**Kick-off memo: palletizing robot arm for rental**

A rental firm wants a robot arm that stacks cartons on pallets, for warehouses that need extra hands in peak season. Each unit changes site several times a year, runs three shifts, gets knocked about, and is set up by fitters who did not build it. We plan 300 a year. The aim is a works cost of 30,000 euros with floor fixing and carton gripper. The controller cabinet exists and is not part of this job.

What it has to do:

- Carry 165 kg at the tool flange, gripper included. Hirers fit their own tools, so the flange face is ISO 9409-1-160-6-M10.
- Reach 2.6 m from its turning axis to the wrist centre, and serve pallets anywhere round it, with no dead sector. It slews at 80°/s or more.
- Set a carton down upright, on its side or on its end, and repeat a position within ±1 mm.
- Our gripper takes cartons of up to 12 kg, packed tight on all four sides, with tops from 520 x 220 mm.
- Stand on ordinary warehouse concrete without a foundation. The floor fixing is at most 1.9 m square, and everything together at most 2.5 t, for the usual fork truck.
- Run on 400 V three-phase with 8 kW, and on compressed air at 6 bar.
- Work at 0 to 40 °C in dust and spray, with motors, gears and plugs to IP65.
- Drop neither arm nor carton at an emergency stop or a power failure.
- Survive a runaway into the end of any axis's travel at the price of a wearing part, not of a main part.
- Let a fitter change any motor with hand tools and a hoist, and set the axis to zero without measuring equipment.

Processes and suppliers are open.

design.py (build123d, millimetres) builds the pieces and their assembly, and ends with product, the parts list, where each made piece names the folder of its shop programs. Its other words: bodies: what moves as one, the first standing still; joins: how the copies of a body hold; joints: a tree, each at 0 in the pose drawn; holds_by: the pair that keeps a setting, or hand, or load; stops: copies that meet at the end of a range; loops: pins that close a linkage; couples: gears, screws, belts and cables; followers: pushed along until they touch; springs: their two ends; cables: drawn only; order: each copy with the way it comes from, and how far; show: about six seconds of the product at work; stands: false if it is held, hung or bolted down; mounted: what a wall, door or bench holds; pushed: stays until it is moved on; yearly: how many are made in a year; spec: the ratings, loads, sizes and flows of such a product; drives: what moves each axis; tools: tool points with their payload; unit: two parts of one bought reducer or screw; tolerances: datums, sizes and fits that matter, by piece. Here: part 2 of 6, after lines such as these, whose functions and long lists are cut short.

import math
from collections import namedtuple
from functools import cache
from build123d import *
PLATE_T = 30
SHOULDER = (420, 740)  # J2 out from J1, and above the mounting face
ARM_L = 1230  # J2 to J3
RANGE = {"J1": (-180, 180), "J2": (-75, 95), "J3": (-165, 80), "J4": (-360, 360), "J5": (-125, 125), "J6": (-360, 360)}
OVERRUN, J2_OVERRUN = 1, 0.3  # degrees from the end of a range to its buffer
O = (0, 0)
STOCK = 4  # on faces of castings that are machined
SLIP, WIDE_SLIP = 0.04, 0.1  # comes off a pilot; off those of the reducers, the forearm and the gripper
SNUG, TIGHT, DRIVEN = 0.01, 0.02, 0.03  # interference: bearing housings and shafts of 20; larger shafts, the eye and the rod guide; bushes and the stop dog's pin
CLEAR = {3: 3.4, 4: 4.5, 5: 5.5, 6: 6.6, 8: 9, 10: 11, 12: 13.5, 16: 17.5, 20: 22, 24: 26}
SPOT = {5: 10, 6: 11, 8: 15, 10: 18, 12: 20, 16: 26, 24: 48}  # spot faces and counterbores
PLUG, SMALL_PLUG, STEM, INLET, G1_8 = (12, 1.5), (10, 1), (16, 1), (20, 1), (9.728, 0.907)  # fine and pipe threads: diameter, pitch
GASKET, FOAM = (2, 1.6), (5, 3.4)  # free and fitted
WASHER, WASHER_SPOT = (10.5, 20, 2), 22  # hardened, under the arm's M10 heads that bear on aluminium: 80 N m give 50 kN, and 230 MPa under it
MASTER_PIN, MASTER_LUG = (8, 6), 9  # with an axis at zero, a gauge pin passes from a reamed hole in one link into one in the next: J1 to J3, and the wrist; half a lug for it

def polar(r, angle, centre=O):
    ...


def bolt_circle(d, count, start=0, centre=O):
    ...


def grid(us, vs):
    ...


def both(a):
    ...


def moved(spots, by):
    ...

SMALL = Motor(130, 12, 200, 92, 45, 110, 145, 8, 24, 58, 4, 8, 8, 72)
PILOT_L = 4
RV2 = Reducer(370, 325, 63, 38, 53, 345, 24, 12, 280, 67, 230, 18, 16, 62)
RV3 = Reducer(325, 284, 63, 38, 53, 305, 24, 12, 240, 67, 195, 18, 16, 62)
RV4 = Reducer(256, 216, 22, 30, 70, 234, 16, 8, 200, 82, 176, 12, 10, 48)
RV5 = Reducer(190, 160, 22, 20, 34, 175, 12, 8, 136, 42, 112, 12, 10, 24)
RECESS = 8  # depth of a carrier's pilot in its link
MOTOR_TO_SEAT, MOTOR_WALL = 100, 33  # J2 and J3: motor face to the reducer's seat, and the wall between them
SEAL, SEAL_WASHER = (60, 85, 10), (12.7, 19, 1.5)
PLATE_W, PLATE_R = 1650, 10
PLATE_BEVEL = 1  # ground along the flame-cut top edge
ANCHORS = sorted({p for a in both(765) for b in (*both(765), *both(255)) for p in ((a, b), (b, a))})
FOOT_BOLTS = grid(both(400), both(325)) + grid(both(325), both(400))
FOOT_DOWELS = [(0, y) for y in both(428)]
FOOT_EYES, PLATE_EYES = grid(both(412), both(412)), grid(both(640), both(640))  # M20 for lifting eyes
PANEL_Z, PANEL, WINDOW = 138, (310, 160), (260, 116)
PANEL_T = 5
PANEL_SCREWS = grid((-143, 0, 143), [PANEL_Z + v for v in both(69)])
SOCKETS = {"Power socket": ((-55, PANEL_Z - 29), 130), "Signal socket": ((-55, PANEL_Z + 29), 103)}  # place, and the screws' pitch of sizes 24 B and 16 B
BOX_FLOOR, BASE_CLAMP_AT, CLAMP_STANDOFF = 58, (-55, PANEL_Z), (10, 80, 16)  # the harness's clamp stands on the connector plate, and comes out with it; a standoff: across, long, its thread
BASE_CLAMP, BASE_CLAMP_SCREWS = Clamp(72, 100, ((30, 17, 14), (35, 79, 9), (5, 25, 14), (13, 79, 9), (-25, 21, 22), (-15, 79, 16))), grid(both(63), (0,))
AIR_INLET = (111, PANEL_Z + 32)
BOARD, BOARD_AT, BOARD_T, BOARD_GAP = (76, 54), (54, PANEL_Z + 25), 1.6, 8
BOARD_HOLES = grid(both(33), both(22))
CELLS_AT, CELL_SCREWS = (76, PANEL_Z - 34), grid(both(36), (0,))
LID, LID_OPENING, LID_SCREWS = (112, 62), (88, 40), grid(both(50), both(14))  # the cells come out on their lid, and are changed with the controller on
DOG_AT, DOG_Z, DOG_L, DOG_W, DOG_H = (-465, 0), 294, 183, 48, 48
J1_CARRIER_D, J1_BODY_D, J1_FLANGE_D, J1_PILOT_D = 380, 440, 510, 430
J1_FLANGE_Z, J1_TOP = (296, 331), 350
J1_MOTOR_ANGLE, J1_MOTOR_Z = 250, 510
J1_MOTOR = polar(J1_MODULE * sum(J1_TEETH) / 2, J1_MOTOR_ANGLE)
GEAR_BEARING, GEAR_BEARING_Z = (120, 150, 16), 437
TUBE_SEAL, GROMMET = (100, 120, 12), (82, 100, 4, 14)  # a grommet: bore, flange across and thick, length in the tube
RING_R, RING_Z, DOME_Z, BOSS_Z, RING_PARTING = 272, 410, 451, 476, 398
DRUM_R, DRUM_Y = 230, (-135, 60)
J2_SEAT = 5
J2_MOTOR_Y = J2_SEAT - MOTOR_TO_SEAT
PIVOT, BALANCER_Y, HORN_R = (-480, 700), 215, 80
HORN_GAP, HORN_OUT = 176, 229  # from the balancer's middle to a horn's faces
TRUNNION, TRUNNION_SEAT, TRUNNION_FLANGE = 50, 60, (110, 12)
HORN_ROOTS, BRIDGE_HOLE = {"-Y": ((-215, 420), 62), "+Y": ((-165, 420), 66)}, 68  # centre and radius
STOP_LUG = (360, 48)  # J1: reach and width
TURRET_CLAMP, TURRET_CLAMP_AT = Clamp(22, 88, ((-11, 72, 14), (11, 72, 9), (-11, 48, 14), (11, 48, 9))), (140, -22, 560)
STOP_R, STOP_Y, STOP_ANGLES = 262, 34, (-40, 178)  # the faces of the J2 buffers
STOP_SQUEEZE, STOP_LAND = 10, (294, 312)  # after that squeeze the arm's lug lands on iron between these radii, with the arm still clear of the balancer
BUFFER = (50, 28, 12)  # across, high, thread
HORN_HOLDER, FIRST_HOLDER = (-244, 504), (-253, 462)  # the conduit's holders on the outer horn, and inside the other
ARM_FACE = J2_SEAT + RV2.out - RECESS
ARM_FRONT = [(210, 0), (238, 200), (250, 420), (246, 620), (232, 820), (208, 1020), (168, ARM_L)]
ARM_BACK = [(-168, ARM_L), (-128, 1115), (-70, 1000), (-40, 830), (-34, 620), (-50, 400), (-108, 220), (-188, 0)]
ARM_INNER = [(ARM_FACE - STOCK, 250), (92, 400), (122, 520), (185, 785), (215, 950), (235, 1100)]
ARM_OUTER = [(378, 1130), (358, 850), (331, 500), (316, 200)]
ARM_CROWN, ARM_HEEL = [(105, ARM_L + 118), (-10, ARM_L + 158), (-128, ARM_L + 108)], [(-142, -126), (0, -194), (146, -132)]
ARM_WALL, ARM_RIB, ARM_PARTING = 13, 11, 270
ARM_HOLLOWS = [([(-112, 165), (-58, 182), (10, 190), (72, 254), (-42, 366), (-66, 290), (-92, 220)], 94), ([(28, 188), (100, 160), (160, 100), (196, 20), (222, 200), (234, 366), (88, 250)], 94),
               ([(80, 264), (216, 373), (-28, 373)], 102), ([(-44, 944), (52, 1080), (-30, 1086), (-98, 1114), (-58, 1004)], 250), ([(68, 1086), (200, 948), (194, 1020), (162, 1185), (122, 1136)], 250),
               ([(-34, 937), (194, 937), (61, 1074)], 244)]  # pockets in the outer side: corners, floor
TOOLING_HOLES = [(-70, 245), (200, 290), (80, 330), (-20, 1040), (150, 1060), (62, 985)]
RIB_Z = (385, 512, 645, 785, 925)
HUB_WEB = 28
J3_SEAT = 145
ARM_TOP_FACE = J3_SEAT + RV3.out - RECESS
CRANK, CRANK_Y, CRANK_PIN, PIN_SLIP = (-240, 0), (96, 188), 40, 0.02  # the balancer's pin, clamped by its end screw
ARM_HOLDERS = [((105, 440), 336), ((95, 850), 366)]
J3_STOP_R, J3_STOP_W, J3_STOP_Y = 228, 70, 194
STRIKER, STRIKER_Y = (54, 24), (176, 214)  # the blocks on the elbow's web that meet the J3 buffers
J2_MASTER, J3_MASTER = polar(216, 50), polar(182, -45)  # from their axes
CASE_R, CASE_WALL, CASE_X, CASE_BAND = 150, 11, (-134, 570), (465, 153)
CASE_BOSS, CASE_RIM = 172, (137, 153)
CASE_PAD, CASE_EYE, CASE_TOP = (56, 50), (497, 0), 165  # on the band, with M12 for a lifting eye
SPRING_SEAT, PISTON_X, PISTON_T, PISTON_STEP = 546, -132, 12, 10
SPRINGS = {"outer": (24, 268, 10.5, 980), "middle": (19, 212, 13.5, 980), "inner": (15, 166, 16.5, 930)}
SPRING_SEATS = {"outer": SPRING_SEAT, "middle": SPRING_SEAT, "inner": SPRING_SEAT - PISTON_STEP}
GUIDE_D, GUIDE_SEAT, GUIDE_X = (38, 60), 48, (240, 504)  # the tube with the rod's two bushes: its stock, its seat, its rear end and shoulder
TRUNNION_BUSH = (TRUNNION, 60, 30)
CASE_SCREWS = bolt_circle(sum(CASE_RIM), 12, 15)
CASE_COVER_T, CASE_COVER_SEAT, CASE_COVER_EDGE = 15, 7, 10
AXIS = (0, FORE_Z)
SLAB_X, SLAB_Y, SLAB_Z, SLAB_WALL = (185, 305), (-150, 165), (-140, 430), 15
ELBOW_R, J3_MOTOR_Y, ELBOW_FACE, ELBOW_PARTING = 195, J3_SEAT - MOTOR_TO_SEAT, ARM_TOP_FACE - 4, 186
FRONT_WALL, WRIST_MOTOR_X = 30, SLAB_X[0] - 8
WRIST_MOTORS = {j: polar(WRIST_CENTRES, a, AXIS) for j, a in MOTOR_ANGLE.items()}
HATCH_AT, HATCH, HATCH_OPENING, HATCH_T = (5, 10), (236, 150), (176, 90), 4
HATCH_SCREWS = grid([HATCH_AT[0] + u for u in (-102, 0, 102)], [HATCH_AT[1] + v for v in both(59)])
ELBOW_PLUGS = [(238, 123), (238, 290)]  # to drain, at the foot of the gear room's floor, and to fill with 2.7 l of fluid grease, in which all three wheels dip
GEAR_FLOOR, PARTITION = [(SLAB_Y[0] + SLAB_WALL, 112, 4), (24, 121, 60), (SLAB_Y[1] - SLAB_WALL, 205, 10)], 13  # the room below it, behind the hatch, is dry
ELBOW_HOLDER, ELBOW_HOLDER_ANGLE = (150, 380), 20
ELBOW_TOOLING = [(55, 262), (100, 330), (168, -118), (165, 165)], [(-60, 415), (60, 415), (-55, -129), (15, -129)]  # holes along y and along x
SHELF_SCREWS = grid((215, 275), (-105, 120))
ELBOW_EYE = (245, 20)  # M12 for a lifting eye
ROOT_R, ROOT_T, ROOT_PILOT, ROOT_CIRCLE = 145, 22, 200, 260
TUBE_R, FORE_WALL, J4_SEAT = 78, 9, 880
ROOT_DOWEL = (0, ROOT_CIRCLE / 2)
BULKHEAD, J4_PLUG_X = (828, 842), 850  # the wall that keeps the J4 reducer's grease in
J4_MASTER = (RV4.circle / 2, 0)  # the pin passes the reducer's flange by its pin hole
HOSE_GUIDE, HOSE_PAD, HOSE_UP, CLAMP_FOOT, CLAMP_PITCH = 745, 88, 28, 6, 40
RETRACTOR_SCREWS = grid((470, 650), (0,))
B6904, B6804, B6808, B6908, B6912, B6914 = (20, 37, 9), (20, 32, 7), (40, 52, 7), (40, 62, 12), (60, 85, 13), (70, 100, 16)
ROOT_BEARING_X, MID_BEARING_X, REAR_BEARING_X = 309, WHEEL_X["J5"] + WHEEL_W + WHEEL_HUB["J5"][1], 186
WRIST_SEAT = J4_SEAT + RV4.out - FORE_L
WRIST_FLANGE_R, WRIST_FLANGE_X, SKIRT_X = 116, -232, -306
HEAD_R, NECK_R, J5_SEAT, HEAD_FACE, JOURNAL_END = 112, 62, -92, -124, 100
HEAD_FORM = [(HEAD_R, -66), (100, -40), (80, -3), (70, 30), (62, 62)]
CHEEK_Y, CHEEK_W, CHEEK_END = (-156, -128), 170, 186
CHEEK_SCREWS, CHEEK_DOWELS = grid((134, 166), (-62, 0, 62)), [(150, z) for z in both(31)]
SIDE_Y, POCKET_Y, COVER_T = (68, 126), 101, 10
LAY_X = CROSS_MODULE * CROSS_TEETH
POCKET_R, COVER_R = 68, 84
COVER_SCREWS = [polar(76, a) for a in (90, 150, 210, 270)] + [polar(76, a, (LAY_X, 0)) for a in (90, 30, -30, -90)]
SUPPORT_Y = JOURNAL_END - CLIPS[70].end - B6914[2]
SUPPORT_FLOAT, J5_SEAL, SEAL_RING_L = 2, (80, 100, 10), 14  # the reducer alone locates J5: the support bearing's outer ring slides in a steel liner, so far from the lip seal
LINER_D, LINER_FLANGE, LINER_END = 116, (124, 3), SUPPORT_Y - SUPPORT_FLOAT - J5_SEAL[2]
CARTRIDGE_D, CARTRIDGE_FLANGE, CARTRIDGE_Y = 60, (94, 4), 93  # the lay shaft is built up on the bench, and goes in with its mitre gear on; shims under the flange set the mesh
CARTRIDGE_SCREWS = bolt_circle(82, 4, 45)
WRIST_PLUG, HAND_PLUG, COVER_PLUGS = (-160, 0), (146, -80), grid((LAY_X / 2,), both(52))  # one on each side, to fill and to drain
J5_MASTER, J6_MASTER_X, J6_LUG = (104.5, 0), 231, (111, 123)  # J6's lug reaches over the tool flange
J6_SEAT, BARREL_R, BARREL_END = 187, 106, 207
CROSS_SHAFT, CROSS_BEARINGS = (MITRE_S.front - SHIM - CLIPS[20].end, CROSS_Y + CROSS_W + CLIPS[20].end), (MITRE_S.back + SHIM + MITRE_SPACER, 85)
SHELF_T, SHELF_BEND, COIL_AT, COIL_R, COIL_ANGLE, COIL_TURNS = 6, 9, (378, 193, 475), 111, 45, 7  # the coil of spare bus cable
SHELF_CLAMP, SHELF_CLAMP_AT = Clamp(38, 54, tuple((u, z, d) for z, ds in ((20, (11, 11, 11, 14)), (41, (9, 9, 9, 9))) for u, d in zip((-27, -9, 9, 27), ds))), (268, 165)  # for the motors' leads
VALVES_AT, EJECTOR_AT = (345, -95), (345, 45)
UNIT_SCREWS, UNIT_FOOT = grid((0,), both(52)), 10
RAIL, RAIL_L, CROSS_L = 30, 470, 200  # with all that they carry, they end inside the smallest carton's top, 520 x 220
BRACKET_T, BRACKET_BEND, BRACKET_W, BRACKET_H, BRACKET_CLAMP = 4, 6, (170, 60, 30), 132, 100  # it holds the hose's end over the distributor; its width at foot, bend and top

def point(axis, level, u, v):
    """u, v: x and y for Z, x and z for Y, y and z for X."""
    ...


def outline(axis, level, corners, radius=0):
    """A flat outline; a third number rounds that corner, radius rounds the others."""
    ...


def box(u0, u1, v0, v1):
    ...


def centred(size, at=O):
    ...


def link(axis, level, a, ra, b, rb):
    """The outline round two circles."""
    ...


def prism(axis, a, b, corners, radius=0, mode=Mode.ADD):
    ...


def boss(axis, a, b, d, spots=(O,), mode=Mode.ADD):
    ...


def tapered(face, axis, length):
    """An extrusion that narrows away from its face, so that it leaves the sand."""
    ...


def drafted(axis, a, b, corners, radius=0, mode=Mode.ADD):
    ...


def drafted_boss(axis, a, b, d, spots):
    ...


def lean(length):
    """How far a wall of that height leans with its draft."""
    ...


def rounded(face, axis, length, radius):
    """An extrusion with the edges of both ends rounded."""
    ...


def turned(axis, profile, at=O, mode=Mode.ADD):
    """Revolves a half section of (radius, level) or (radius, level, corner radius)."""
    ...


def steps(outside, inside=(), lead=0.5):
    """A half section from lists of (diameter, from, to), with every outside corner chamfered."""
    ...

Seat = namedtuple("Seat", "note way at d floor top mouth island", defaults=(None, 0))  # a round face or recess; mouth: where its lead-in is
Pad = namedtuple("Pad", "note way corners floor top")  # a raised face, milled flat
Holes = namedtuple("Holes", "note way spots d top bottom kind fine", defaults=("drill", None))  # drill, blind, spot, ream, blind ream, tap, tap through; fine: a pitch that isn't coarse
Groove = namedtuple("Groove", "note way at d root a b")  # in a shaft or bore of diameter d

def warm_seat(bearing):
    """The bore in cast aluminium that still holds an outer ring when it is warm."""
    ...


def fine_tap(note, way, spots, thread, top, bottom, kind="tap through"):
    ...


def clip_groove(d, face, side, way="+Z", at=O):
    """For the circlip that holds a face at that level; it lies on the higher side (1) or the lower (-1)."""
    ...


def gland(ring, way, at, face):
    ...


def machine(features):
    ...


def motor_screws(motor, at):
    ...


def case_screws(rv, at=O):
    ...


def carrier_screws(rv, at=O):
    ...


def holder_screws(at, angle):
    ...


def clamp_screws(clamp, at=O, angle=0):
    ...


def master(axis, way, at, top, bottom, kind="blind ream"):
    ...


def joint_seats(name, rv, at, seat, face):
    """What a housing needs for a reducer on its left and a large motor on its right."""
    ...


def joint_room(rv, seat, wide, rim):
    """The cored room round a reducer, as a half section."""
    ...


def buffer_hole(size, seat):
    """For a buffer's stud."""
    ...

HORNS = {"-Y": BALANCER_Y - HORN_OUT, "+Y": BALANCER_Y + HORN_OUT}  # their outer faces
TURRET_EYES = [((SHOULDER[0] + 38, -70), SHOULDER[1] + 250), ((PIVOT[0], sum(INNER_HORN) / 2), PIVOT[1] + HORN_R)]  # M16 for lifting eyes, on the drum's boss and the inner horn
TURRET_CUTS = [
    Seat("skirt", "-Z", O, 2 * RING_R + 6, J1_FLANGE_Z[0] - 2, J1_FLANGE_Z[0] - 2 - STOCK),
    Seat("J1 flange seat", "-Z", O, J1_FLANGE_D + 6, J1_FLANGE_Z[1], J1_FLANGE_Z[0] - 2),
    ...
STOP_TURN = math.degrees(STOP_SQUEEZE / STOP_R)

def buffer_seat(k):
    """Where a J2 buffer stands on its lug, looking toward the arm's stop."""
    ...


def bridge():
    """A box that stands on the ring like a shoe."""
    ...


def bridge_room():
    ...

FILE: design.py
@cache
def turret_casting():
    with BuildPart() as turret:
        turned("Z", [(0, J1_FLANGE_Z[0] - 2 - STOCK), (RING_R - 2.5, J1_FLANGE_Z[0] - 2 - STOCK), (RING_R, RING_PARTING), (RING_R - 0.3, RING_Z, 10), (200, RING_Z, 25), (134, DOME_Z, 25), (92, DOME_Z, 5), (88, BOSS_Z, 5), (0, BOSS_Z)])
        for level in (RING_Z - 24, RING_Z - 0.5):  # shelf
            drafted("Z", RING_PARTING, level, [(120, -240, 0), (432, -128), (432, 128), (120, 240, 0)], 40)
        for y in (-118, 100):
            add(tapered(outline("Z", RING_PARTING, box(220, 420, y - 1, y + 19)), "Z", -60) & Solid.extrude(outline("Y", y - 5, [(225, 348), (300, 348), (415, RING_Z - 20), (225, RING_Z - 20)]), (0, 30, 0)))
        prism("Y", DRUM_Y[0] + 6, DRUM_Y[1] - 2, [(140, 400), (158, 560, 200), (232, 690), (545, 570), (425, 440, 40), (425, 400)])  # neck
        turned("Y", [(0, DRUM_Y[0]), (DRUM_R - 3, DRUM_Y[0], 10), (DRUM_R, -20), (DRUM_R - 1, DRUM_Y[1], 5), (0, DRUM_Y[1])], SHOULDER)
        turned("Y", [(0, DRUM_Y[0] - 5), (215, DRUM_Y[0] - 5), (215, DRUM_Y[0] - 0.5), (205, DRUM_Y[0] + 0.5, 7), (201, J2_MOTOR_Y + 4, 14), (134, J2_MOTOR_Y + 4), (128, J2_MOTOR_Y - STOCK), (0, J2_MOTOR_Y - STOCK)], SHOULDER, Mode.SUBTRACT)
        for pocket in ([(164, 456), (217, 416), (217, 612), (177, 565)], [(231, 412), (286, 412), (286, 548), (231, 600)], [(300, 412), (408, 412), (408, 448), (462, 508), (365, 511), (300, 538)]):
            drafted("Y", DRUM_Y[0] - 3, 40, pocket, 9, Mode.SUBTRACT)
        boss("Z", 400, J1_MOTOR_Z - 20, 122, [J1_MOTOR])
        add(rounded(outline("Z", J1_MOTOR_Z - 32, centred((194, 194), J1_MOTOR), 16), "Z", 32 + STOCK, 3))
        boss("Z", BOSS_Z, J1_MOTOR_Z + 10, TUBE_SEAL[1] + 20, mode=Mode.SUBTRACT)
        for way, root in HORN_ROOTS.items():
            s = 1 if way == "+Y" else -1
            add(rounded(link("Y", BALANCER_Y + s * HORN_GAP, PIVOT, HORN_R, *root), way, HORN_OUT - HORN_GAP - 2, 10))
            boss("Y", HORNS[way] - s * 5, HORNS[way] + s * STOCK, 120, [PIVOT])
            boss("Y", BALANCER_Y + s * (HORN_GAP - 5), HORNS[way] + s * 10, TRUNNION_SEAT - 2 * STOCK, [PIVOT], Mode.SUBTRACT)
        extrude(link("Y", HORNS["+Y"] - 30, (-378, 609), 42, (-330, 567), 40), amount=40, dir=(0, 1, 0), mode=Mode.SUBTRACT)
        boss("Y", HORNS["+Y"] - 5, HORNS["+Y"] + STOCK, 92, [HORN_HOLDER])
        add(bridge())
        add(bridge_room(), mode=Mode.SUBTRACT)
        for k in (0, 1):  # lugs of the J2 buffers
            seat, s = buffer_seat(k), (1, -1)[k]
            foot = (seat.origin.X, seat.origin.Z)
            inner, step, outer = (polar(r - STOP_R, STOP_ANGLES[k], foot) for r in (206, *STOP_LAND))
            land = [(*polar(r, STOP_ANGLES[k] - s * STOP_TURN, SHOULDER), 2) for r in STOP_LAND]
            prism("Y", STOP_Y - 22, DRUM_Y[1] - 4, [(*inner, 0), (*step, 4), *land, (*polar(30, STOP_ANGLES[k] - 90 * s, outer), 14), (*polar(215, STOP_ANGLES[k] - 30 * s, SHOULDER), 0)])
        prism("Y", -95, -45, box(SHOULDER[0] + 18, SHOULDER[0] + 58, SHOULDER[1] + 215, TURRET_EYES[0][1]), 6)
        prism("Y", -32, -8, centred((20, 32), polar(DRUM_R, 92, SHOULDER)), 5)
        prism("Y", TURRET_CLAMP_AT[1] - 44, TURRET_CLAMP_AT[1] + 44, box(TURRET_CLAMP_AT[0], 172, *(TURRET_CLAMP_AT[2] + v for v in both(16))), 3)
        drafted("Z", 390, DOG_Z + 4, box(255, STOP_LUG[0] + 2, *both(STOP_LUG[1] / 2 + 1)), 8)
        turned("Y", joint_room(RV2, J2_SEAT, 213, 202), SHOULDER, Mode.SUBTRACT)
        turned("Z", [(0, 280), (J1_FLANGE_D / 2 - 1, 280), (J1_FLANGE_D / 2 - 1, J1_FLANGE_Z[1] - STOCK), (J1_PILOT_D / 2 - STOCK, J1_FLANGE_Z[1] - STOCK), (J1_PILOT_D / 2 - STOCK, J1_TOP + 6), (223, J1_TOP + 12, 5), (223, 394, 10), (194, 396, 20),
                     (130, GEAR_BEARING_Z, 10), (71, GEAR_BEARING_Z), (71, 457), (54, 457), (54, 490), (0, 490)], mode=Mode.SUBTRACT)
        boss("Z", 380, J1_MOTOR_Z + 10, 84, [J1_MOTOR], Mode.SUBTRACT)
    return turret.part


def make_turret():
    with BuildPart() as turret:
        add(turret_casting())
        machine(TURRET_CUTS)
        for k in (0, 1):
            buffer_hole(BUFFER, buffer_seat(k))
    return turret.part


ARM_TOP = (0, ARM_L)
J3_STOP = [(J3_STOP_Y, ARM_L - J3_STOP_R)]
LUG_Y = STOP_Y - 26
ARM_CUTS = [
    Pad("ends of the stop lugs", "-Y", box(-90, 190, 190, 325), LUG_Y, LUG_Y - STOCK),
    Seat("J2 hub face", "-Y", O, 464, ARM_FACE, ARM_FACE - STOCK - 1),
    Seat("J2 carrier seat", "-Y", O, RV2.carrier, ARM_FACE + RECESS, ARM_FACE, ARM_FACE),
    gland("Carrier", "-Y", O, ARM_FACE + RECESS),
    Holes("J2 carrier screws", "-Y", carrier_screws(RV2), CLEAR[16], ARM_FACE + RECESS, ARM_FACE + RECESS + HUB_WEB + 3),
    Seat("J3 hub face", "-Y", ARM_TOP, 290, ARM_TOP_FACE, ARM_TOP_FACE - STOCK),
    Seat("J3 carrier seat", "-Y", ARM_TOP, RV3.carrier, ARM_TOP_FACE + RECESS, ARM_TOP_FACE, ARM_TOP_FACE),
    gland("Carrier", "-Y", ARM_TOP, ARM_TOP_FACE + RECESS),
    Holes("J3 carrier screws", "-Y", carrier_screws(RV3, ARM_TOP), CLEAR[16], ARM_TOP_FACE + RECESS, ARM_TOP_FACE + RECESS + HUB_WEB + 3),
    Holes("J2 screw seats", "+Y", carrier_screws(RV2), SPOT[16], ARM_FACE + RECESS + HUB_WEB + 4, ARM_FACE + RECESS + HUB_WEB, "spot"),
    Holes("J3 screw seats", "+Y", carrier_screws(RV3, ARM_TOP), SPOT[16], ARM_TOP_FACE + RECESS + HUB_WEB + 4, ARM_TOP_FACE + RECESS + HUB_WEB, "spot"),
    Holes("balancer pin face", "+Y", [CRANK], 52, CRANK_Y[1] + STOCK, CRANK_Y[1], "spot"),
    Holes("balancer pin", "+Y", [CRANK], CRANK_PIN, CRANK_Y[1], CRANK_Y[0], "ream"),
    master("J2", "+Y", J2_MASTER, ARM_HOLLOWS[1][1], ARM_FACE, "ream"),
    master("J3", "+Y", moved([J3_MASTER], ARM_TOP)[0], ARM_HOLLOWS[4][1], ARM_INNER[-1][0], "ream"),
    Holes("lifting eye", "+Z", [(ARM_CROWN[1][0], ARM_PARTING)], 16, ARM_CROWN[1][1] + 1, ARM_CROWN[1][1] - 26, "tap"),
    Holes("tooling holes", "+Y", TOOLING_HOLES[:3], 9, 102, ARM_FACE - STOCK),
    Holes("tooling holes", "+Y", TOOLING_HOLES[3:], 9, 250, 210),
    *[f for at, y in ARM_HOLDERS for f in (Seat("conduit holder pad", "+Y", at, 100, y, y + STOCK), Holes("conduit holder screws", "+Y", holder_screws(at, 90), 8, y, y - 17, "tap"))],
    *[Holes("J3 buffer studs", way, J3_STOP, BUFFER[2], s * J3_STOP_W / 2, s * (J3_STOP_W / 2 - 20), "tap") for way, s in (("+X", 1), ("-X", -1))]]


def between(curve, z, k=0):
    """A curve of (size, z), read at z."""
    (a, za), (b, zb) = next((p, q) for p, q in zip(curve, curve[1:]) if min(p[1], q[1]) <= z <= max(p[1], q[1]))
    return a + (b - a) * (z - za) / (zb - za)


def inset(corners, by):
    """A convex outline, counter-clockwise, drawn in on every side."""
    out = []
    for p, c, n in zip(corners[-1:] + corners, corners, corners[1:] + corners[:1]):
        a, b = ((Vector(*q) - Vector(*c)).normalized() for q in (p, n))
        out.append(tuple(Vector(*c) + (a + b) * (by / abs(a.cross(b).Z)))[:2])
    return out


def arm_pockets():
    """Two bays of six triangles between the crossed ribs."""
    edge = lambda curve, s, z: (between(curve, z) + s * (ARM_WALL - ARM_RIB / 2) + 7 * (s > 0), z)  # the back is hollow, and comes nearer between the ribs
    for low, mid, high in (RIB_Z[:3], RIB_Z[2:]):
        rim = [edge(ARM_BACK, 1, low), *(edge(ARM_FRONT, -1, z) for z in (low, mid, high)), edge(ARM_BACK, 1, high), edge(ARM_BACK, 1, mid)]
        cross = ((rim[2][0] + rim[5][0]) / 2, mid)
        for a, b in zip(rim, rim[1:] + rim[:1]):
            yield inset([a, b, cross], ARM_RIB / 2 - lean(150))


def spline(axis, level, run, ways):
    return Edge.make_spline([point(axis, level, *p) for p in run], [point(axis, 0, *w) for w in ways])


def arm_side(by=0):
    """The arm's side view, drawn in by so much, with draft both ways from the parting."""
    runs = [(ARM_FRONT, [(0.14, 1), (-0.2, 1)]), ([ARM_FRONT[-1], *ARM_CROWN, ARM_BACK[0]], [(-0.2, 1), (0.15, -1)]),
            (ARM_BACK, [(0.15, -1), (-0.15, -1)]), ([ARM_BACK[-1], *ARM_HEEL, ARM_FRONT[0]], [(-0.15, -1), (0.14, 1)])]

    def section(y):
        edges = []
        for run, ways in runs:
            curve = spline("Y", 0, run, ways)
            inward = [curve.tangent_at(point("Y", 0, *p)).cross(Vector(0, 1, 0)) * (by + lean(abs(y - ARM_PARTING))) for p in run]
            edges.append(spline("Y", y, [(p[0] + step.X, p[1] + step.Z) for p, step in zip(run, inward)], ways))
        return Wire(edges)
    return Solid.make_loft([section(y) for y in (0, ARM_PARTING, 440)], True)


def arm_skin():
    """The arm's side view, cut to its front view."""
    ends = [ARM_OUTER[-1], (ARM_OUTER[-1][0], -250), (ARM_INNER[0][0], -250), ARM_INNER[0]], [ARM_INNER[-1], (ARM_INNER[-1][0], 1450), (ARM_OUTER[0][0], 1450), ARM_OUTER[0]]
    lines = [Edge.make_line(point("X", -300, *a), point("X", -300, *b)) for run in ends for a, b in zip(run, run[1:])]
    front = Face(Wire([*lines, spline("X", -300, ARM_INNER, [(0, 1), (0, 1)]), spline("X", -300, ARM_OUTER, [(0, -1), (0, -1)])]))
    skin = (arm_side() & Solid.extrude(front, (600, 0, 0))).solid()
    return skin.fillet(5, [e for e in skin.edges() if abs((e @ 1 - e @ 0).normalized().Y) < 0.9 and abs(e.center().Y - ARM_PARTING) > 1])


@cache
def arm_casting():
    low, high = (y + RECESS + HUB_WEB + 3 for y in (ARM_FACE, ARM_TOP_FACE))
    slope = lambda below: [(between(ARM_OUTER, z) - below, z) for z in (RIB_Z[0] - 20, RIB_Z[-1] + 20)]
    within = lambda below, y: Solid.extrude(outline("X", -300, [*slope(below), (y, RIB_Z[-1] + 20), (y, RIB_Z[0] - 20)]), (600, 0, 0))
    with BuildPart() as arm:
        add(arm_skin())
        turned("Y", [(0, ARM_TOP_FACE - STOCK), (138, ARM_TOP_FACE - STOCK), (142, 238), (0, 238)], ARM_TOP)
        add(rounded(link("Y", CRANK_Y[0], CRANK, 40, (-150, 0), 62), "Y", CRANK_Y[1] - CRANK_Y[0] - 3, 6))
        boss("Y", CRANK_Y[1] - 5, CRANK_Y[1] + STOCK, 48, [CRANK])
        for a, b in ((STOP_ANGLES[0] + RANGE["J2"][1] + J2_OVERRUN, 72), (86, STOP_ANGLES[1] + RANGE["J2"][0] - J2_OVERRUN)):  # J2 stop lugs
            drafted("Y", ARM_FACE + 18, LUG_Y - STOCK, [polar(238, a), polar(STOP_LAND[1] + 4, a), polar(STOP_LAND[1] + 4, b), polar(238, b)], 6)
        prism("Y", J3_STOP_Y - BUFFER[0] / 2, 235, centred((J3_STOP_W, BUFFER[0] + 10), (0, ARM_L - J3_STOP_R)), 6)
        add([tapered(outline("Y", 40, corners, 10), "Y", 320) & within(24, 0) for corners in arm_pockets()], mode=Mode.SUBTRACT)
        add(tapered(outline("Y", 400, box(-13, 215, RIB_Z[0] + 29, RIB_Z[-1] - 29), 20), "Y", -100) & within(11, 400), mode=Mode.SUBTRACT)
        for at, r, inside, floor in ((O, 176, 96, low), (ARM_TOP, 140, 78, high)):  # wells of the carrier screws
            turned("Y", [(0, floor - 17), (inside - 14, floor - 17, 10), (inside, floor, 6), (r - 3, floor, 8), (r + 1, 400), (0, 400)], at, Mode.SUBTRACT)
        drafted("Y", low - 20, ARM_OUTER[-1][0] - 8, box(-184, 184, *both(ARM_RIB / 2 + 3)))
        prism("Y", high - 5, ARM_PARTING + 22, centred((36, 30), (ARM_CROWN[1][0], ARM_L + 133)), 8)  # under the lifting eye
        boss("Y", CRANK_Y[0] - 5, CRANK_Y[1] + 10, CRANK_PIN - 2 * STOCK, [CRANK], Mode.SUBTRACT)
        for corners, floor in ARM_HOLLOWS:
            drafted("Y", 380, floor, corners, 10, Mode.SUBTRACT)
        for at, y in ARM_HOLDERS:
            drafted_boss("Y", y - 24, y + STOCK, 93, [at])
    return arm.part


def make_lower_arm():
    with BuildPart() as arm:
        add(arm_casting())
        machine(ARM_CUTS)
    return arm.part


J3_PLUGS = bolt_circle(290, 2, 300)
ELBOW_CUTS = [
    Seat("J3 drum face", "+Y", O, 2 * ELBOW_R - 20, ELBOW_FACE, ELBOW_FACE + STOCK),
    *joint_seats("J3", RV3, O, J3_SEAT, ELBOW_FACE),
    Holes("J3 grease plug seats", "-Y", J3_PLUGS, 22, J3_MOTOR_Y - STOCK, J3_MOTOR_Y + 6, "spot"),
    fine_tap("J3 grease plugs", "-Y", J3_PLUGS, PLUG, J3_MOTOR_Y + 6, J3_MOTOR_Y + MOTOR_WALL),
    Holes("gear case plug seats", "-Y", ELBOW_PLUGS, 22, SLAB_Y[0] - 1, SLAB_Y[0] + 1, "spot"),
    fine_tap("gear case plugs", "-Y", ELBOW_PLUGS, PLUG, SLAB_Y[0] + 1, SLAB_Y[0] + SLAB_WALL),
    Seat("conduit holder pad", "+Y", ELBOW_HOLDER, 100, ELBOW_FACE, ELBOW_FACE + STOCK),
    Holes("conduit holder screws", "+Y", holder_screws(ELBOW_HOLDER, ELBOW_HOLDER_ANGLE), 8, ELBOW_FACE, ELBOW_FACE - 17, "tap"),
    Pad("front face", "+X", box(SLAB_Y[0] - 5, SLAB_Y[1] + 5, -80, 405), SLAB_X[1], SLAB_X[1] + STOCK),
    Seat("forearm pilot", "+X", AXIS, ROOT_PILOT, SLAB_X[1] - 22, SLAB_X[1], SLAB_X[1]),
    gland("Forearm", "+X", AXIS, SLAB_X[1]),
    Holes("forearm dowel", "+X", moved([ROOT_DOWEL], AXIS), 10, SLAB_X[1], SLAB_X[1] - 18, "blind ream"),
    Holes("forearm screws", "+X", bolt_circle(ROOT_CIRCLE, 16, 11.25, AXIS), 10, SLAB_X[1], SLAB_X[1] - 23, "tap"),
    Holes("hatch screws", "+X", HATCH_SCREWS, 6, SLAB_X[1], SLAB_X[1] - 13, "tap"),
    Seat("boss between the motors", "-X", AXIS, 70, WRIST_MOTOR_X, WRIST_MOTOR_X - STOCK),
    *[f for j, at in WRIST_MOTORS.items() for f in (
        Pad(f"{j} motor face", "-X", centred((SMALL.side + 10,) * 2, at), WRIST_MOTOR_X, WRIST_MOTOR_X - STOCK),
        Seat(f"{j} motor pilot", "-X", at, SMALL.pilot, WRIST_MOTOR_X + PILOT_L + 2, WRIST_MOTOR_X, WRIST_MOTOR_X),
        gland("Wrist motor", "-X", at, WRIST_MOTOR_X),
        Holes(f"{j} motor screws", "-X", motor_screws(SMALL, at), SMALL.screw, WRIST_MOTOR_X, WRIST_MOTOR_X + 16, "tap"))],
    Seat("inner shaft bearing seat", "-X", AXIS, B6904[1], SLAB_X[0] + SLAB_WALL + 1, WRIST_MOTOR_X, WRIST_MOTOR_X),
    master("J3", "+Y", J3_MASTER, ELBOW_FACE, ELBOW_FACE - 14),
    Holes("lifting eye", "+Z", [ELBOW_EYE], 12, SLAB_Z[1], SLAB_Z[1] - 19, "tap"),
    Holes("tooling holes", "+Y", ELBOW_TOOLING[0], 9, ELBOW_FACE, J3_MOTOR_Y + MOTOR_WALL),
    Holes("tooling holes", "+X", ELBOW_TOOLING[1], 9, SLAB_X[1], SLAB_X[0]),
    Holes("shelf screws", "+Z", SHELF_SCREWS, 8, SLAB_Z[1], SLAB_Z[1] - 18, "tap")]


def stop_face(angle, side, radius, behind=2):
    """A point so far behind the face that meets a J3 buffer at that angle of the joint."""
    return polar(radius, angle - 90, polar(side * (J3_STOP_W / 2 + BUFFER[1] + behind), angle))


@cache
def elbow_casting():
    (x0, x1), (y0, y1), (z0, z1), w = SLAB_X, SLAB_Y, SLAB_Z, SLAB_WALL
    down, up = RANGE["J3"][1] + OVERRUN, RANGE["J3"][0] - OVERRUN
    with BuildPart() as elbow:
        add(rounded(outline("X", x0 + 1, [(y0, z1 - 2, 35), (y0, 60, 500), (-98, z0, 25), (y1, z0, 22), (y1, z1 - 2, 22)]), "X", x1 - x0 - 2, 9))
        for at in WRIST_MOTORS.values():
            prism("X", WRIST_MOTOR_X - STOCK, x0 + 5, centred((SMALL.side,) * 2, at), 10)
        boss("X", WRIST_MOTOR_X - STOCK, x0 + 5, 64, [AXIS])
        boss("X", x1 - 10, x1 + STOCK, 2 * ROOT_R, [AXIS])
        prism("X", x1 - 10, x1 + STOCK, centred(HATCH, HATCH_AT), 12)
        boss("Z", z1 - 10, z1, 30, [*SHELF_SCREWS, ELBOW_EYE])
        turned("Y", [(0, J3_MOTOR_Y - STOCK), (128, J3_MOTOR_Y - STOCK), (134, J3_MOTOR_Y + 4), (ELBOW_R - 6, J3_MOTOR_Y + 4, 22), (ELBOW_R, ELBOW_PARTING), (ELBOW_R - 0.5, ELBOW_FACE - 1, 6),
                     (ELBOW_R - 14, ELBOW_FACE - 1), (ELBOW_R - 14, ELBOW_FACE + STOCK), (0, ELBOW_FACE + STOCK)])
        for y in (J3_MOTOR_Y + MOTOR_WALL, y1 - 16):  # webs from the drum to the gear case
            prism("Y", y, y + 15, [(60, -175), (x0 + 12, z0 + 8), (x0 + 12, 190), (60, 175)])
        web = [(*stop_face(down, 1, 150), 0), (*stop_face(down, 1, 262), 8), (262, z1 - 3, 25), (98, z1 - 3, 40), (*stop_face(up, -1, 262), 25), (*stop_face(up, -1, 150), 0)]
        for level in (y1 + 10, ELBOW_FACE - 2):
            half = tapered(outline("Y", ELBOW_PARTING, web), "Y", level - ELBOW_PARTING)
            add(half.fillet(4, [edge for edge in half.edges() if abs(edge.center().Y - level) < 0.01]))
        for stop in ((down, 1), (up, -1)):
            for level in STRIKER_Y:
                drafted("Y", ELBOW_PARTING, level, [stop_face(*stop, *p) for p in centred(STRIKER, (J3_STOP_R, STRIKER[1] / 2))], 3)
        prism("Y", y1 - 3, y1 + 14, [(x0 + 12, stop_face(down, 1, 200)[1] + 6), (250, stop_face(down, 1, 250)[1] + 6), (250, z1 - 30), (x0 + 12, z1 - 30)], 6)
        drafted_boss("Y", ELBOW_FACE - 5, ELBOW_FACE + STOCK, 92, [ELBOW_HOLDER])
        turned("Y", joint_room(RV3, J3_SEAT, 176, 170), mode=Mode.SUBTRACT)
        prism("X", x0 + w, x1 - FRONT_WALL, [(y0 + w, z1 - 28, 22), *GEAR_FLOOR, (y1 - w, z1 - 28, 10)], mode=Mode.SUBTRACT)
        prism("X", x0 + w, x1 - FRONT_WALL, [(y0 + w + 3, 62, 200), (-84, z0 + 22, 14), (y1 - w, z0 + 22, 10), *((y, z - PARTITION, r) for y, z, r in GEAR_FLOOR[::-1])], mode=Mode.SUBTRACT)
        turned("X", steps([(ROOT_PILOT + 26, x1 - FRONT_WALL - 4, x1 - 21), (ROOT_PILOT - 2 * STOCK, x1 - 21, x1 + 10)], lead=0), AXIS, Mode.SUBTRACT)
        prism("X", x1 - FRONT_WALL - 4, x1 + 10, centred(HATCH_OPENING, HATCH_AT), 12, Mode.SUBTRACT)
        boss("X", WRIST_MOTOR_X - 10, x0 + w + 2, SMALL.pilot - 2 * STOCK, WRIST_MOTORS.values(), Mode.SUBTRACT)
        boss("X", WRIST_MOTOR_X - 10, x0 + w + 2, B6904[1] - 2 * STOCK, [AXIS], Mode.SUBTRACT)
    return elbow.part


def make_elbow_housing():
    with BuildPart() as elbow:
        add(elbow_casting())
        machine(ELBOW_CUTS)
    return elbow.part


ROOT_X, ROOT_SEATS_FROM = SLAB_X[1], 238
ROOT_SCREWS = bolt_circle(ROOT_CIRCLE, 16, 11.25)
CLAMP_SCREWS = bolt_circle(CLAMP_PITCH, 2, 0, (HOSE_GUIDE, 0))
FOREARM_CUTS = [
    Seat("root end", "-X", O, ROOT_PILOT + 12, ROOT_X - RECESS, ROOT_X - RECESS - STOCK),
    Seat("root flange and pilot", "-X", O, 2 * ROOT_R + 6, ROOT_X, ROOT_X - RECESS, None, ROOT_PILOT - WIDE_SLIP),
    Seat("outer shaft bearing seat", "-X", O, warm_seat(B6912), ROOT_BEARING_X + B6912[2], ROOT_X - RECESS, ROOT_X - RECESS),
    clip_groove(B6912[1], ROOT_BEARING_X, -1, "-X"),
    Seat("back of the root flange", "+X", O, 2 * ROOT_R + 6, ROOT_X + ROOT_T, ROOT_X + ROOT_T + 6, None, ROOT_SEATS_FROM),
    Holes("root screws", "-X", ROOT_SCREWS, CLEAR[10], ROOT_X, ROOT_X + ROOT_T),
    Seat("J4 flange seat", "+X", O, RV4.d + 10, J4_SEAT, J4_SEAT + STOCK),
    Seat("J4 pilot", "+X", O, RV4.pilot, J4_SEAT - RV4.back - 2, J4_SEAT, J4_SEAT),
    Seat("lip seal seat", "+X", O, SEAL[1], BULKHEAD[1] - SEAL[2], BULKHEAD[1], BULKHEAD[1]),
    Holes("J4 reducer screws", "+X", case_screws(RV4), RV4.screw, J4_SEAT, J4_SEAT - 23, "tap"),
    Holes("root dowel", "-X", [ROOT_DOWEL], 10, ROOT_X, ROOT_X + ROOT_T, "ream"),
    *[f for way, s in (("+Z", 1), ("-Z", -1)) for f in (fine_tap("J4 grease plug", way, [(J4_PLUG_X, 0)], SMALL_PLUG, s * RV4.d / 2, s * (RV4.d / 2 - 14), "tap"),
                                                        Holes("grease way", way, [(J4_PLUG_X, 0)], 6, s * (RV4.d / 2 - 14), s * 96))],
    master("J4", "+X", J4_MASTER, J4_SEAT, BULKHEAD[0], "ream"),
    Holes("retractor screws", "+Z", RETRACTOR_SCREWS, 5, HOSE_PAD, HOSE_PAD - 11, "tap"),
    Holes("hose clamp screws", "+Z", CLAMP_SCREWS, 6, HOSE_PAD, HOSE_PAD - 12, "tap")]


@cache
def forearm_casting():
    a, b, r, hole = ROOT_X, J4_SEAT, TUBE_R - FORE_WALL, SEAL[1] / 2 - STOCK
    with BuildPart() as forearm:
        turned("X", [(38, a - RECESS - STOCK), (ROOT_PILOT / 2 + 3, a - RECESS - STOCK), (ROOT_PILOT / 2 + 3, a - STOCK), (ROOT_R, a - STOCK), (ROOT_R, a + ROOT_T + 2, 2), (117, a + ROOT_T + 4, 5),
                     (TUBE_R + 3, 400, 130), (TUBE_R - 2, 808, 45), (RV4.d / 2, 838, 10), (RV4.d / 2, b + STOCK), (RV4.pilot / 2 - STOCK, b + STOCK), (RV4.pilot / 2 - STOCK, BULKHEAD[1] + 3, 6),
                     (60, BULKHEAD[1]), (hole, BULKHEAD[1]), (hole, BULKHEAD[0]), (r - 2, BULKHEAD[0] - 4, 12), (r + 3, 398, 130), (104, a + 22, 10), (92, a + 4, 6), (58, a + 4, 5), (52, a + 23, 3), (38, a + 23)])
        for long, at in ((64, (HOSE_GUIDE, 0)), *((26, at) for at in RETRACTOR_SCREWS)):
            extrude(outline("Z", TUBE_R - 5, centred((long, 26), at), 8), amount=HOSE_PAD - TUBE_R + 5, dir=(0, 0, 1), taper=3)
    return forearm.part


def make_forearm():
    with BuildPart() as forearm:
        add(forearm_casting())
        machine(FOREARM_CUTS)
    return forearm.part


WRIST_CUTS = [
    Seat("skirt", "-X", O, RV4.d + 2, SKIRT_X, SKIRT_X - STOCK),
    Seat("room for the J4 case", "-X", O, RV4.pilot + 4, WRIST_SEAT - RECESS, SKIRT_X),
    Seat("J4 carrier seat", "-X", O, RV4.carrier, WRIST_SEAT, WRIST_SEAT - RECESS, WRIST_SEAT - RECESS),
    gland("J4 carrier", "-X", O, WRIST_SEAT),
    Groove("back of the flange", "-X", O, 2 * WRIST_FLANGE_R + 4, RV4.out_circle - WASHER[1] - 2, WRIST_FLANGE_X, WRIST_FLANGE_X + 8),
    Holes("J4 carrier screws", "-X", carrier_screws(RV4), CLEAR[10], WRIST_SEAT, WRIST_FLANGE_X),
    Seat("head face", "-Y", O, 2 * HEAD_R + 6, HEAD_FACE, HEAD_FACE - STOCK),
    Seat("J5 flange seat", "-Y", O, RV5.d + 3, J5_SEAT, HEAD_FACE),
    Seat("J5 pilot", "-Y", O, RV5.pilot, J5_SEAT + RV5.back + 2, J5_SEAT, J5_SEAT),
    Holes("J5 reducer screws", "-Y", case_screws(RV5), RV5.screw, J5_SEAT, J5_SEAT + 18, "tap"),
    Seat("journal end", "+Y", O, 90, JOURNAL_END, JOURNAL_END + STOCK),
    Seat("journal", "+Y", O, 106, SUPPORT_Y - SEAL_RING_L, JOURNAL_END, None, B6914[0] + TIGHT),
    Seat("cross shaft bearing seat", "+Y", O, warm_seat(B6904), CROSS_BEARINGS[0], JOURNAL_END, JOURNAL_END),
    clip_groove(B6904[1], CROSS_BEARINGS[1] + B6904[2], 1, "+Y"),
    clip_groove(B6914[0], SUPPORT_Y + B6914[2], 1, "+Y")]
WRIST_PORTS = [*(fine_tap("grease plug", way, [WRIST_PLUG], SMALL_PLUG, s * NECK_R, s * (NECK_R - 12)) for way, s in (("+Z", 1), ("-Z", -1))),
               master("J4", "-X", J4_MASTER, SKIRT_X, SKIRT_X + 12), master("J5", "-Y", J5_MASTER, HEAD_FACE, HEAD_FACE + 10)]
CAVITY_Y = CROSS_BEARINGS[0] - 3.5  # leaves a shoulder for the bearing

@cache
def wrist_casting():
    with BuildPart() as wrist:
        turned("X", [(0, SKIRT_X - STOCK), (WRIST_FLANGE_R + 2, SKIRT_X - STOCK), (WRIST_FLANGE_R, WRIST_FLANGE_X + 3, 8), (76, WRIST_FLANGE_X + 6, 6), (NECK_R, -195, 70), (NECK_R, -30), (0, -30)])
        for z in both(MASTER_LUG):
            drafted("Z", 0, z, box(SKIRT_X - STOCK + 1, SKIRT_X + 22, WRIST_FLANGE_R - 4, J4_MASTER[0] + MASTER_LUG - 1), 2)
        turned("Y", [(0, HEAD_FACE - STOCK), (HEAD_R, HEAD_FACE - STOCK), *((r, y, 60) for r, y in HEAD_FORM[:-1]), (*HEAD_FORM[-1], 10), (39, HEAD_FORM[-1][1] + 2, 3), (38, JOURNAL_END + STOCK), (0, JOURNAL_END + STOCK)])
        turned("X", [(0, SKIRT_X - 10), (RV4.pilot / 2 - 2, SKIRT_X - 10), (RV4.pilot / 2 - 2, WRIST_SEAT - RECESS - STOCK), (RV4.carrier / 2 - STOCK, WRIST_SEAT - RECESS - STOCK), (RV4.carrier / 2 - STOCK, WRIST_SEAT - STOCK),
                     (63, WRIST_SEAT - STOCK), (63, -240, 20), (51, -205, 40), (51, -22, 8), (0, -22)], mode=Mode.SUBTRACT)
        turned("Y", [(0, HEAD_FACE - 10), (RV5.d / 2 - 2, HEAD_FACE - 10), (RV5.d / 2 - 2, J5_SEAT - STOCK), (RV5.pilot / 2 - STOCK, J5_SEAT - STOCK), (RV5.pilot / 2 - STOCK, -45, 30), (58, 5, 40), (48, CAVITY_Y, 8),
                     (15, CAVITY_Y), (15, JOURNAL_END + 10), (0, JOURNAL_END + 10)], mode=Mode.SUBTRACT)
    return wrist.part


def make_wrist_body():
    with BuildPart() as wrist:
        add(wrist_casting())
        machine(WRIST_CUTS + WRIST_PORTS)
    return wrist.part


LAY, LINER_SEAT = (LAY_X, 0), POCKET_Y - LINER_FLANGE[1]
HAND_CUTS = [
    Seat("barrel end", "+X", O, 2 * BARREL_R + 6, BARREL_END, BARREL_END + 2 * STOCK),
    Seat("J6 flange seat", "+X", O, RV5.d + 1, J6_SEAT, BARREL_END),
    Seat("J6 pilot", "+X", O, RV5.pilot, J6_SEAT - RV5.back - 2, J6_SEAT, J6_SEAT),
    Holes("J6 reducer screws", "+X", case_screws(RV5), RV5.screw, J6_SEAT, J6_SEAT - 18, "tap"),
    Pad("cover face", "+Y", box(-HEAD_R - 5, LAY_X + COVER_R + 10, *both(HEAD_R + 5)), SIDE_Y[1], SIDE_Y[1] + STOCK),
    Seat("liner flange seat", "+Y", O, LINER_FLANGE[0] + 1, LINER_SEAT, POCKET_Y),
    Seat("liner seat", "+Y", O, LINER_D, LINER_END, LINER_SEAT, LINER_SEAT),
    Seat("cartridge flange seat", "+Y", LAY, CARTRIDGE_FLANGE[0] + 1, CARTRIDGE_Y, POCKET_Y),
    Seat("cartridge seat", "+Y", LAY, CARTRIDGE_D, CAVITY_Y - 1, CARTRIDGE_Y, CARTRIDGE_Y),
    Holes("cartridge screws", "+Y", moved(CARTRIDGE_SCREWS, LAY), 5, CARTRIDGE_Y, CARTRIDGE_Y - 13, "tap"),
    Holes("cover screws", "+Y", COVER_SCREWS, 6, SIDE_Y[1], SIDE_Y[1] - 13, "tap"),
    Pad("cheek face", "-Y", box(105, CHEEK_END + 5, *both(CHEEK_W / 2 + 5)), CHEEK_Y[1], CHEEK_Y[1] - STOCK),
    Holes("cheek screws", "-Y", CHEEK_SCREWS, 10, CHEEK_Y[1], CHEEK_Y[1] + 29, "tap"),
    Holes("cheek dowels", "-Y", CHEEK_DOWELS, 10, CHEEK_Y[1], CHEEK_Y[1] + 16, "blind ream")]
HAND_PORTS = [f for way, s in (("+Z", 1), ("-Z", -1)) for f in (fine_tap("grease plug", way, [HAND_PLUG], SMALL_PLUG, s * CHEEK_W / 2, s * (CHEEK_W / 2 - 11), "tap"),
                                                                Holes("grease way", way, [HAND_PLUG], 6, s * (CHEEK_W / 2 - 11), s * 47))]
HAND_PORTS += [master("J6", "+Y", (J6_MASTER_X, 0), *J6_LUG[::-1], "ream")]


@cache
def hand_casting():
    with BuildPart() as hand:
        turned("X", [(0, 78), (48, 78, 20), (84, 140, 40), (BARREL_R, 160, 14), (BARREL_R, BARREL_END + STOCK), (0, BARREL_END + STOCK)])
        inner = [(SIDE_Y[0] + lean(130), -130), (150, -130), (150, 130), (SIDE_Y[0] + lean(130), 130), (SIDE_Y[0], 0)]  # the plate's inner face has draft
        add(rounded(link("Y", SIDE_Y[0] - 1, O, HEAD_R, LAY, COVER_R + 4), "Y", SIDE_Y[1] - SIDE_Y[0] + STOCK + 1, 10) & Solid.extrude(outline("X", -150, inner), (400, 0, 0)))
        boss("Y", 10, SIDE_Y[0] + 5, 84, [LAY])
        for z in both(MASTER_LUG):
            drafted("Z", 0, z, box(BARREL_END - 3, J6_MASTER_X + MASTER_LUG, *J6_LUG), 2)
        prism("Y", CHEEK_Y[1] - STOCK, -30, [(117, -CHEEK_W / 2), (CHEEK_END - 1, -CHEEK_W / 2), (CHEEK_END + 1, 0, 0), (CHEEK_END - 1, CHEEK_W / 2), (117, CHEEK_W / 2)], 10)
        turned("Y", [(0, -140), (HEAD_R + 4, -140), *((r + 4, y + 1, 60) for r, y in HEAD_FORM[:-1]), (HEAD_FORM[-1][0] + 4, SIDE_Y[0]), (0, SIDE_Y[0])], mode=Mode.SUBTRACT)
        for s in both(1):  # room for the wrist's neck at both ends of J5
            add(Solid.make_cylinder(NECK_R + 3, 190, Plane((0, 0, 0), z_dir=point("Y", 0, *polar(1, s * (180 - RANGE["J5"][1]))))), mode=Mode.SUBTRACT)
        prism("Y", -88, -10, box(130, 159, *both(48)), 8, Mode.SUBTRACT)
        turned("X", [(0, 128), (40, 128, 8), (RV5.pilot / 2 - STOCK, 160, 4), (RV5.pilot / 2 - STOCK, J6_SEAT + STOCK), (RV5.d / 2 - 2, J6_SEAT + STOCK), (RV5.d / 2 - 2, 240), (0, 240)], mode=Mode.SUBTRACT)
        extrude(link("Y", -6, LAY, 31, (LAY_X + 20, 0), 31), amount=CAVITY_Y + 6, dir=(0, 1, 0), mode=Mode.SUBTRACT)
        boss("Y", CAVITY_Y, RV5.pilot / 2, CARTRIDGE_D + 10, [LAY])  # closes the cartridge's seat toward the reducer's room
        extrude(link("Y", POCKET_Y, O, POCKET_R, LAY, POCKET_R), amount=50, dir=(0, 1, 0), mode=Mode.SUBTRACT)
        boss("Y", 50, POCKET_Y, LINER_D - 2 * STOCK, mode=Mode.SUBTRACT)
        boss("Y", 30, POCKET_Y, CARTRIDGE_D - 2 * STOCK, [LAY], Mode.SUBTRACT)
    return hand.part


def make_tilting_housing():
    with BuildPart() as hand:
        add(hand_casting())
        machine(HAND_CUTS + HAND_PORTS)
    return hand.part


BALANCER_CUTS = [
    Holes("cover screws", "-X", CASE_SCREWS, 8, CASE_X[0], CASE_X[0] + 18, "tap"),
    Holes("rod guide seat", "+X", [O], GUIDE_SEAT, CASE_X[1], GUIDE_X[1]),
    Holes("lifting eye", "+Z", [CASE_EYE], 12, CASE_TOP, CASE_TOP - 16, "tap"),
    *[f for way, s in (("+Y", 1), ("-Y", -1)) for f in (
        Seat("trunnion boss", way, O, 112, s * CASE_BOSS, s * (CASE_BOSS + STOCK)),
        Seat("trunnion bush seat", way, O, TRUNNION_BUSH[1], s * (CASE_BOSS - TRUNNION_BUSH[2]), s * CASE_BOSS, s * CASE_BOSS))]]


@cache
def balancer_casting():
    (a, b), (band, r), bore = CASE_X, CASE_BAND, CASE_R - CASE_WALL
    step, (middle, inner) = SPRING_SEATS["inner"], (outside / 2 - wire - 2 for wire, outside, *_ in (SPRINGS["middle"], SPRINGS["inner"]))
    with BuildPart() as case:
        turned("X", [(0, a), (CASE_RIM[1], a), (CASE_RIM[1], a + 26, 4), (CASE_R, a + 38, 10), (CASE_R, band - 5, 3), (r, band, 3), (r, b - 8, 30), (48, b - 3, 3), (45, b), (0, b)])
        for s in both(1):
            boss("Y", s * 120, s * (CASE_BOSS + STOCK), 104)
        extrude(outline("Z", CASE_R - 3, centred(CASE_PAD, CASE_EYE), 16), amount=CASE_TOP - CASE_R + 3, dir=(0, 0, 1), taper=20)
        turned("X", [(0, a - 10), (CASE_RIM[0], a - 10), (CASE_RIM[0], a + 26), (bore, a + 38), (bore, step - 20), (SPRINGS["outer"][1] / 2 + 3, step), (SPRINGS["outer"][1] / 2 + 3, SPRING_SEAT, 3),
                     (middle, SPRING_SEAT, 2), (middle - 0.5, step, 1), (inner, step, 2), (inner - 1, step - 8, 3), (44, step - 8, 6), (38, GUIDE_X[1], 4),
                     (GUIDE_SEAT / 2 - STOCK, GUIDE_X[1]), (GUIDE_SEAT / 2 - STOCK, b + 10), (0, b + 10)], mode=Mode.SUBTRACT)  # it centres the springs
        for s in both(1):
            boss("Y", s * 100, s * 190, TRUNNION_BUSH[1] - 2 * STOCK, mode=Mode.SUBTRACT)
    return case.part


def make_balancer_case():
    with BuildPart() as case:
        add(balancer_casting())
        machine(BALANCER_CUTS)
    return case.part


# ================================================================ plate and sheet
PLATE_CUTS = [Holes("anchor holes", "+Z", ANCHORS, CLEAR[20], PLATE_T, 0), Holes("foot bolts", "+Z", FOOT_BOLTS, 24, PLATE_T, 0, "tap through"), Holes("foot dowels", "+Z", FOOT_DOWELS, 20, PLATE_T, 0, "ream"),
              Holes("lifting eyes", "+Z", PLATE_EYES, 20, PLATE_T, 0, "tap through")]


def make_floor_plate():
    with BuildPart() as plate:
        prism("Z", 0, PLATE_T, centred((PLATE_W, PLATE_W)), PLATE_R)
        chamfer(plate.edges().group_by(Axis.Z)[-1], PLATE_BEVEL)
        machine(PLATE_CUTS)
    return plate.part


def socket_holes(span):
    return grid(both(span / 2), both(16))


def socket_cut(span):
    return span - 18, 35


SOCKET_SCREWS = [p for at, span in SOCKETS.values() for p in moved(socket_holes(span), at)]
LID_CUTS = [Holes("cell holder screws", "-X", moved(CELL_SCREWS, CELLS_AT), 4, -PANEL_T, 0, "tap through")]
PANEL_CUTS = [Holes("socket and lid screws", "-X", SOCKET_SCREWS + moved(LID_SCREWS, CELLS_AT), 4, -PANEL_T, 0, "tap through"),
              Holes("clamp standoffs", "-X", moved(BASE_CLAMP_SCREWS, BASE_CLAMP_AT), 6, -PANEL_T, 0, "tap through"),
              Holes("board standoffs", "-X", moved(BOARD_HOLES, BOARD_AT), 3, -PANEL_T, 0, "tap through")]


def make_connector_plate():
    with BuildPart() as plate:
        prism("X", -PANEL_T, 0, centred(PANEL, (0, PANEL_Z)), 8)
        for at, span in SOCKETS.values():
            prism("X", -PANEL_T, 0, centred(socket_cut(span), at), 2, Mode.SUBTRACT)
        boss("X", -PANEL_T, 0, CLEAR[6], PANEL_SCREWS, Mode.SUBTRACT)
        boss("X", -PANEL_T, 0, INLET[0] + 0.5, [AIR_INLET], Mode.SUBTRACT)
        prism("X", -PANEL_T, 0, centred(LID_OPENING, CELLS_AT), 4, Mode.SUBTRACT)
        machine(PANEL_CUTS)
    return plate.part


def make_battery_lid():
    with BuildPart() as lid:
        prism("X", -PANEL_T, 0, centred(LID, CELLS_AT), 6)
        boss("X", -PANEL_T, 0, CLEAR[4], moved(LID_SCREWS, CELLS_AT), Mode.SUBTRACT)
        machine(LID_CUTS)
    return lid.part


def make_lid_gasket():
    with BuildPart() as gasket:
        prism("X", -GASKET[0], 0, centred(LID, CELLS_AT), 6)
        prism("X", -GASKET[0], 0, centred(LID_OPENING, CELLS_AT), 4, Mode.SUBTRACT)
        boss("X", -GASKET[0], 0, CLEAR[4], moved(LID_SCREWS, CELLS_AT), Mode.SUBTRACT)
    return gasket.part


def make_plate_gasket():
    with BuildPart() as gasket:
        prism("X", -FOAM[0], 0, centred(PANEL, (0, PANEL_Z)), 8)
        prism("X", -FOAM[0], 0, centred(WINDOW, (0, PANEL_Z)), 12, Mode.SUBTRACT)
        boss("X", -FOAM[0], 0, CLEAR[6], PANEL_SCREWS, Mode.SUBTRACT)
    return gasket.part


def make_hatch_gasket():
    with BuildPart() as gasket:
        prism("X", 0, GASKET[0], centred(HATCH, HATCH_AT), 12)
        prism("X", 0, GASKET[0], centred(HATCH_OPENING, HATCH_AT), 12, Mode.SUBTRACT)
        boss("X", 0, GASKET[0], CLEAR[6], HATCH_SCREWS, Mode.SUBTRACT)
    return gasket.part


def make_cover_gasket():
    with BuildPart() as gasket:
        for r, mode in ((COVER_R + 2, Mode.ADD), (POCKET_R, Mode.SUBTRACT)):
            extrude(link("Y", 0, O, r, LAY, r), amount=GASKET[0], dir=(0, 1, 0), mode=mode)
        boss("Y", 0, GASKET[0], CLEAR[6], COVER_SCREWS, Mode.SUBTRACT)
    return gasket.part


def make_battery_board():
    with BuildPart() as board:
        prism("Z", 0, BOARD_T, centred(BOARD), 3)
        boss("Z", 0, BOARD_T, 3.2, BOARD_HOLES, Mode.SUBTRACT)
    return board.part


def make_hatch():
    with BuildPart() as hatch:
        prism("X", 0, HATCH_T, centred(HATCH, HATCH_AT), 12)
        boss("X", 0, HATCH_T, CLEAR[6], HATCH_SCREWS, Mode.SUBTRACT)
    return hatch.part


CASE_COVER_CUTS = [Holes("screws", "+Z", CASE_SCREWS, CLEAR[8], CASE_COVER_T, 0), Holes("breather", "+Z", [(0, -120)], 8, CASE_COVER_T, 0),
                   Holes("counterbores", "+Z", CASE_SCREWS, SPOT[10], CASE_COVER_T, CASE_COVER_SEAT, "spot"),
                   fine_tap("for a jack screw that takes the springs' force off the pin", "+Z", [O], PLUG, CASE_COVER_T, 0)]


def make_balancer_cover():
    with BuildPart() as cover:
        boss("Z", 0, CASE_COVER_T, 2 * CASE_RIM[1])
        fillet(cover.edges().sort_by(Axis.Z)[-1], CASE_COVER_EDGE)
        machine(CASE_COVER_CUTS)
    return cover.part


# The shelf is drawn in the coil's frame: x toward the coil, whose clamps stand on two ears at x = 0; z = 0 is its underside.
def on_shelf(spots):
    return [polar(math.dist(p, COIL_AT[:2]), math.degrees(math.atan2(p[1] - COIL_AT[1], p[0] - COIL_AT[0])) - COIL_ANGLE) for p in spots]


SHELF_EAR, SHELF_UP, COIL_UP = (COIL_R - 15, COIL_R + 15), 78, COIL_AT[2] - SLAB_Z[1]
SHELF_EDGE = -SHELF_T - SHELF_BEND
SHELF_OUTLINE = [(SHELF_EDGE, SHELF_EAR[1]), (SHELF_EDGE - 12, SHELF_EAR[1], 0), *((*p, 12) for p in on_shelf([(190, 170), (190, -175), (405, -175), (405, 50)])), (SHELF_EDGE - 12, -SHELF_EAR[1], 0), (SHELF_EDGE, -SHELF_EAR[1]),
                 (SHELF_EDGE, -SHELF_EAR[0]), (SHELF_EDGE - 14, -SHELF_EAR[0], 5), (SHELF_EDGE - 14, SHELF_EAR[0], 5), (SHELF_EDGE, SHELF_EAR[0])]
VALVE_SCREWS = [p for at in (VALVES_AT, EJECTOR_AT) for p in moved(UNIT_SCREWS, at)]
COIL_SCREWS = grid(both(COIL_R), [COIL_UP + v for v in both(CLAMP_PITCH / 2)])
SHELF_CUTS = [Holes("valve and ejector screws", "+Z", on_shelf(VALVE_SCREWS), 5, SHELF_T, 0, "tap through"), Holes("cable clamp screws", "+Z", on_shelf(clamp_screws(SHELF_CLAMP, SHELF_CLAMP_AT)), 8, SHELF_T, 0, "tap through"),
              Holes("coil clamp screws", "+X", COIL_SCREWS, 6, 0, -SHELF_T, "tap through")]


def make_valve_shelf():
    with BuildPart() as shelf:
        prism("Z", 0, SHELF_T, SHELF_OUTLINE)
        for a, b in (SHELF_EAR, [-y for y in SHELF_EAR[::-1]]):
            revolve(outline("X", SHELF_EDGE, box(a, b, 0, SHELF_T)), Axis((SHELF_EDGE, 0, -SHELF_EDGE), (0, -1, 0)), 90)
            prism("X", -SHELF_T, 0, [(a, -SHELF_EDGE), (b, -SHELF_EDGE), (b, SHELF_UP, 8), (a, SHELF_UP, 8)])
        boss("Z", 0, SHELF_T, CLEAR[8], on_shelf(SHELF_SCREWS), Mode.SUBTRACT)
        machine(SHELF_CUTS)
    return shelf.part


BRACKET_EDGE, BRACKET_KNEE = HOSE_UP - BRACKET_BEND, BRACKET_T + BRACKET_BEND  # where its bend starts and ends
BRACKET_FOOT = [(x, s * wide / 2, r) for s in (1, -1) for x, wide, r in ((BRACKET_EDGE, BRACKET_W[1], 0), (RAIL / 2, BRACKET_W[1], 3), (RAIL / 2, BRACKET_W[0], 3), (-RAIL / 2, BRACKET_W[0], 3))[::s]]
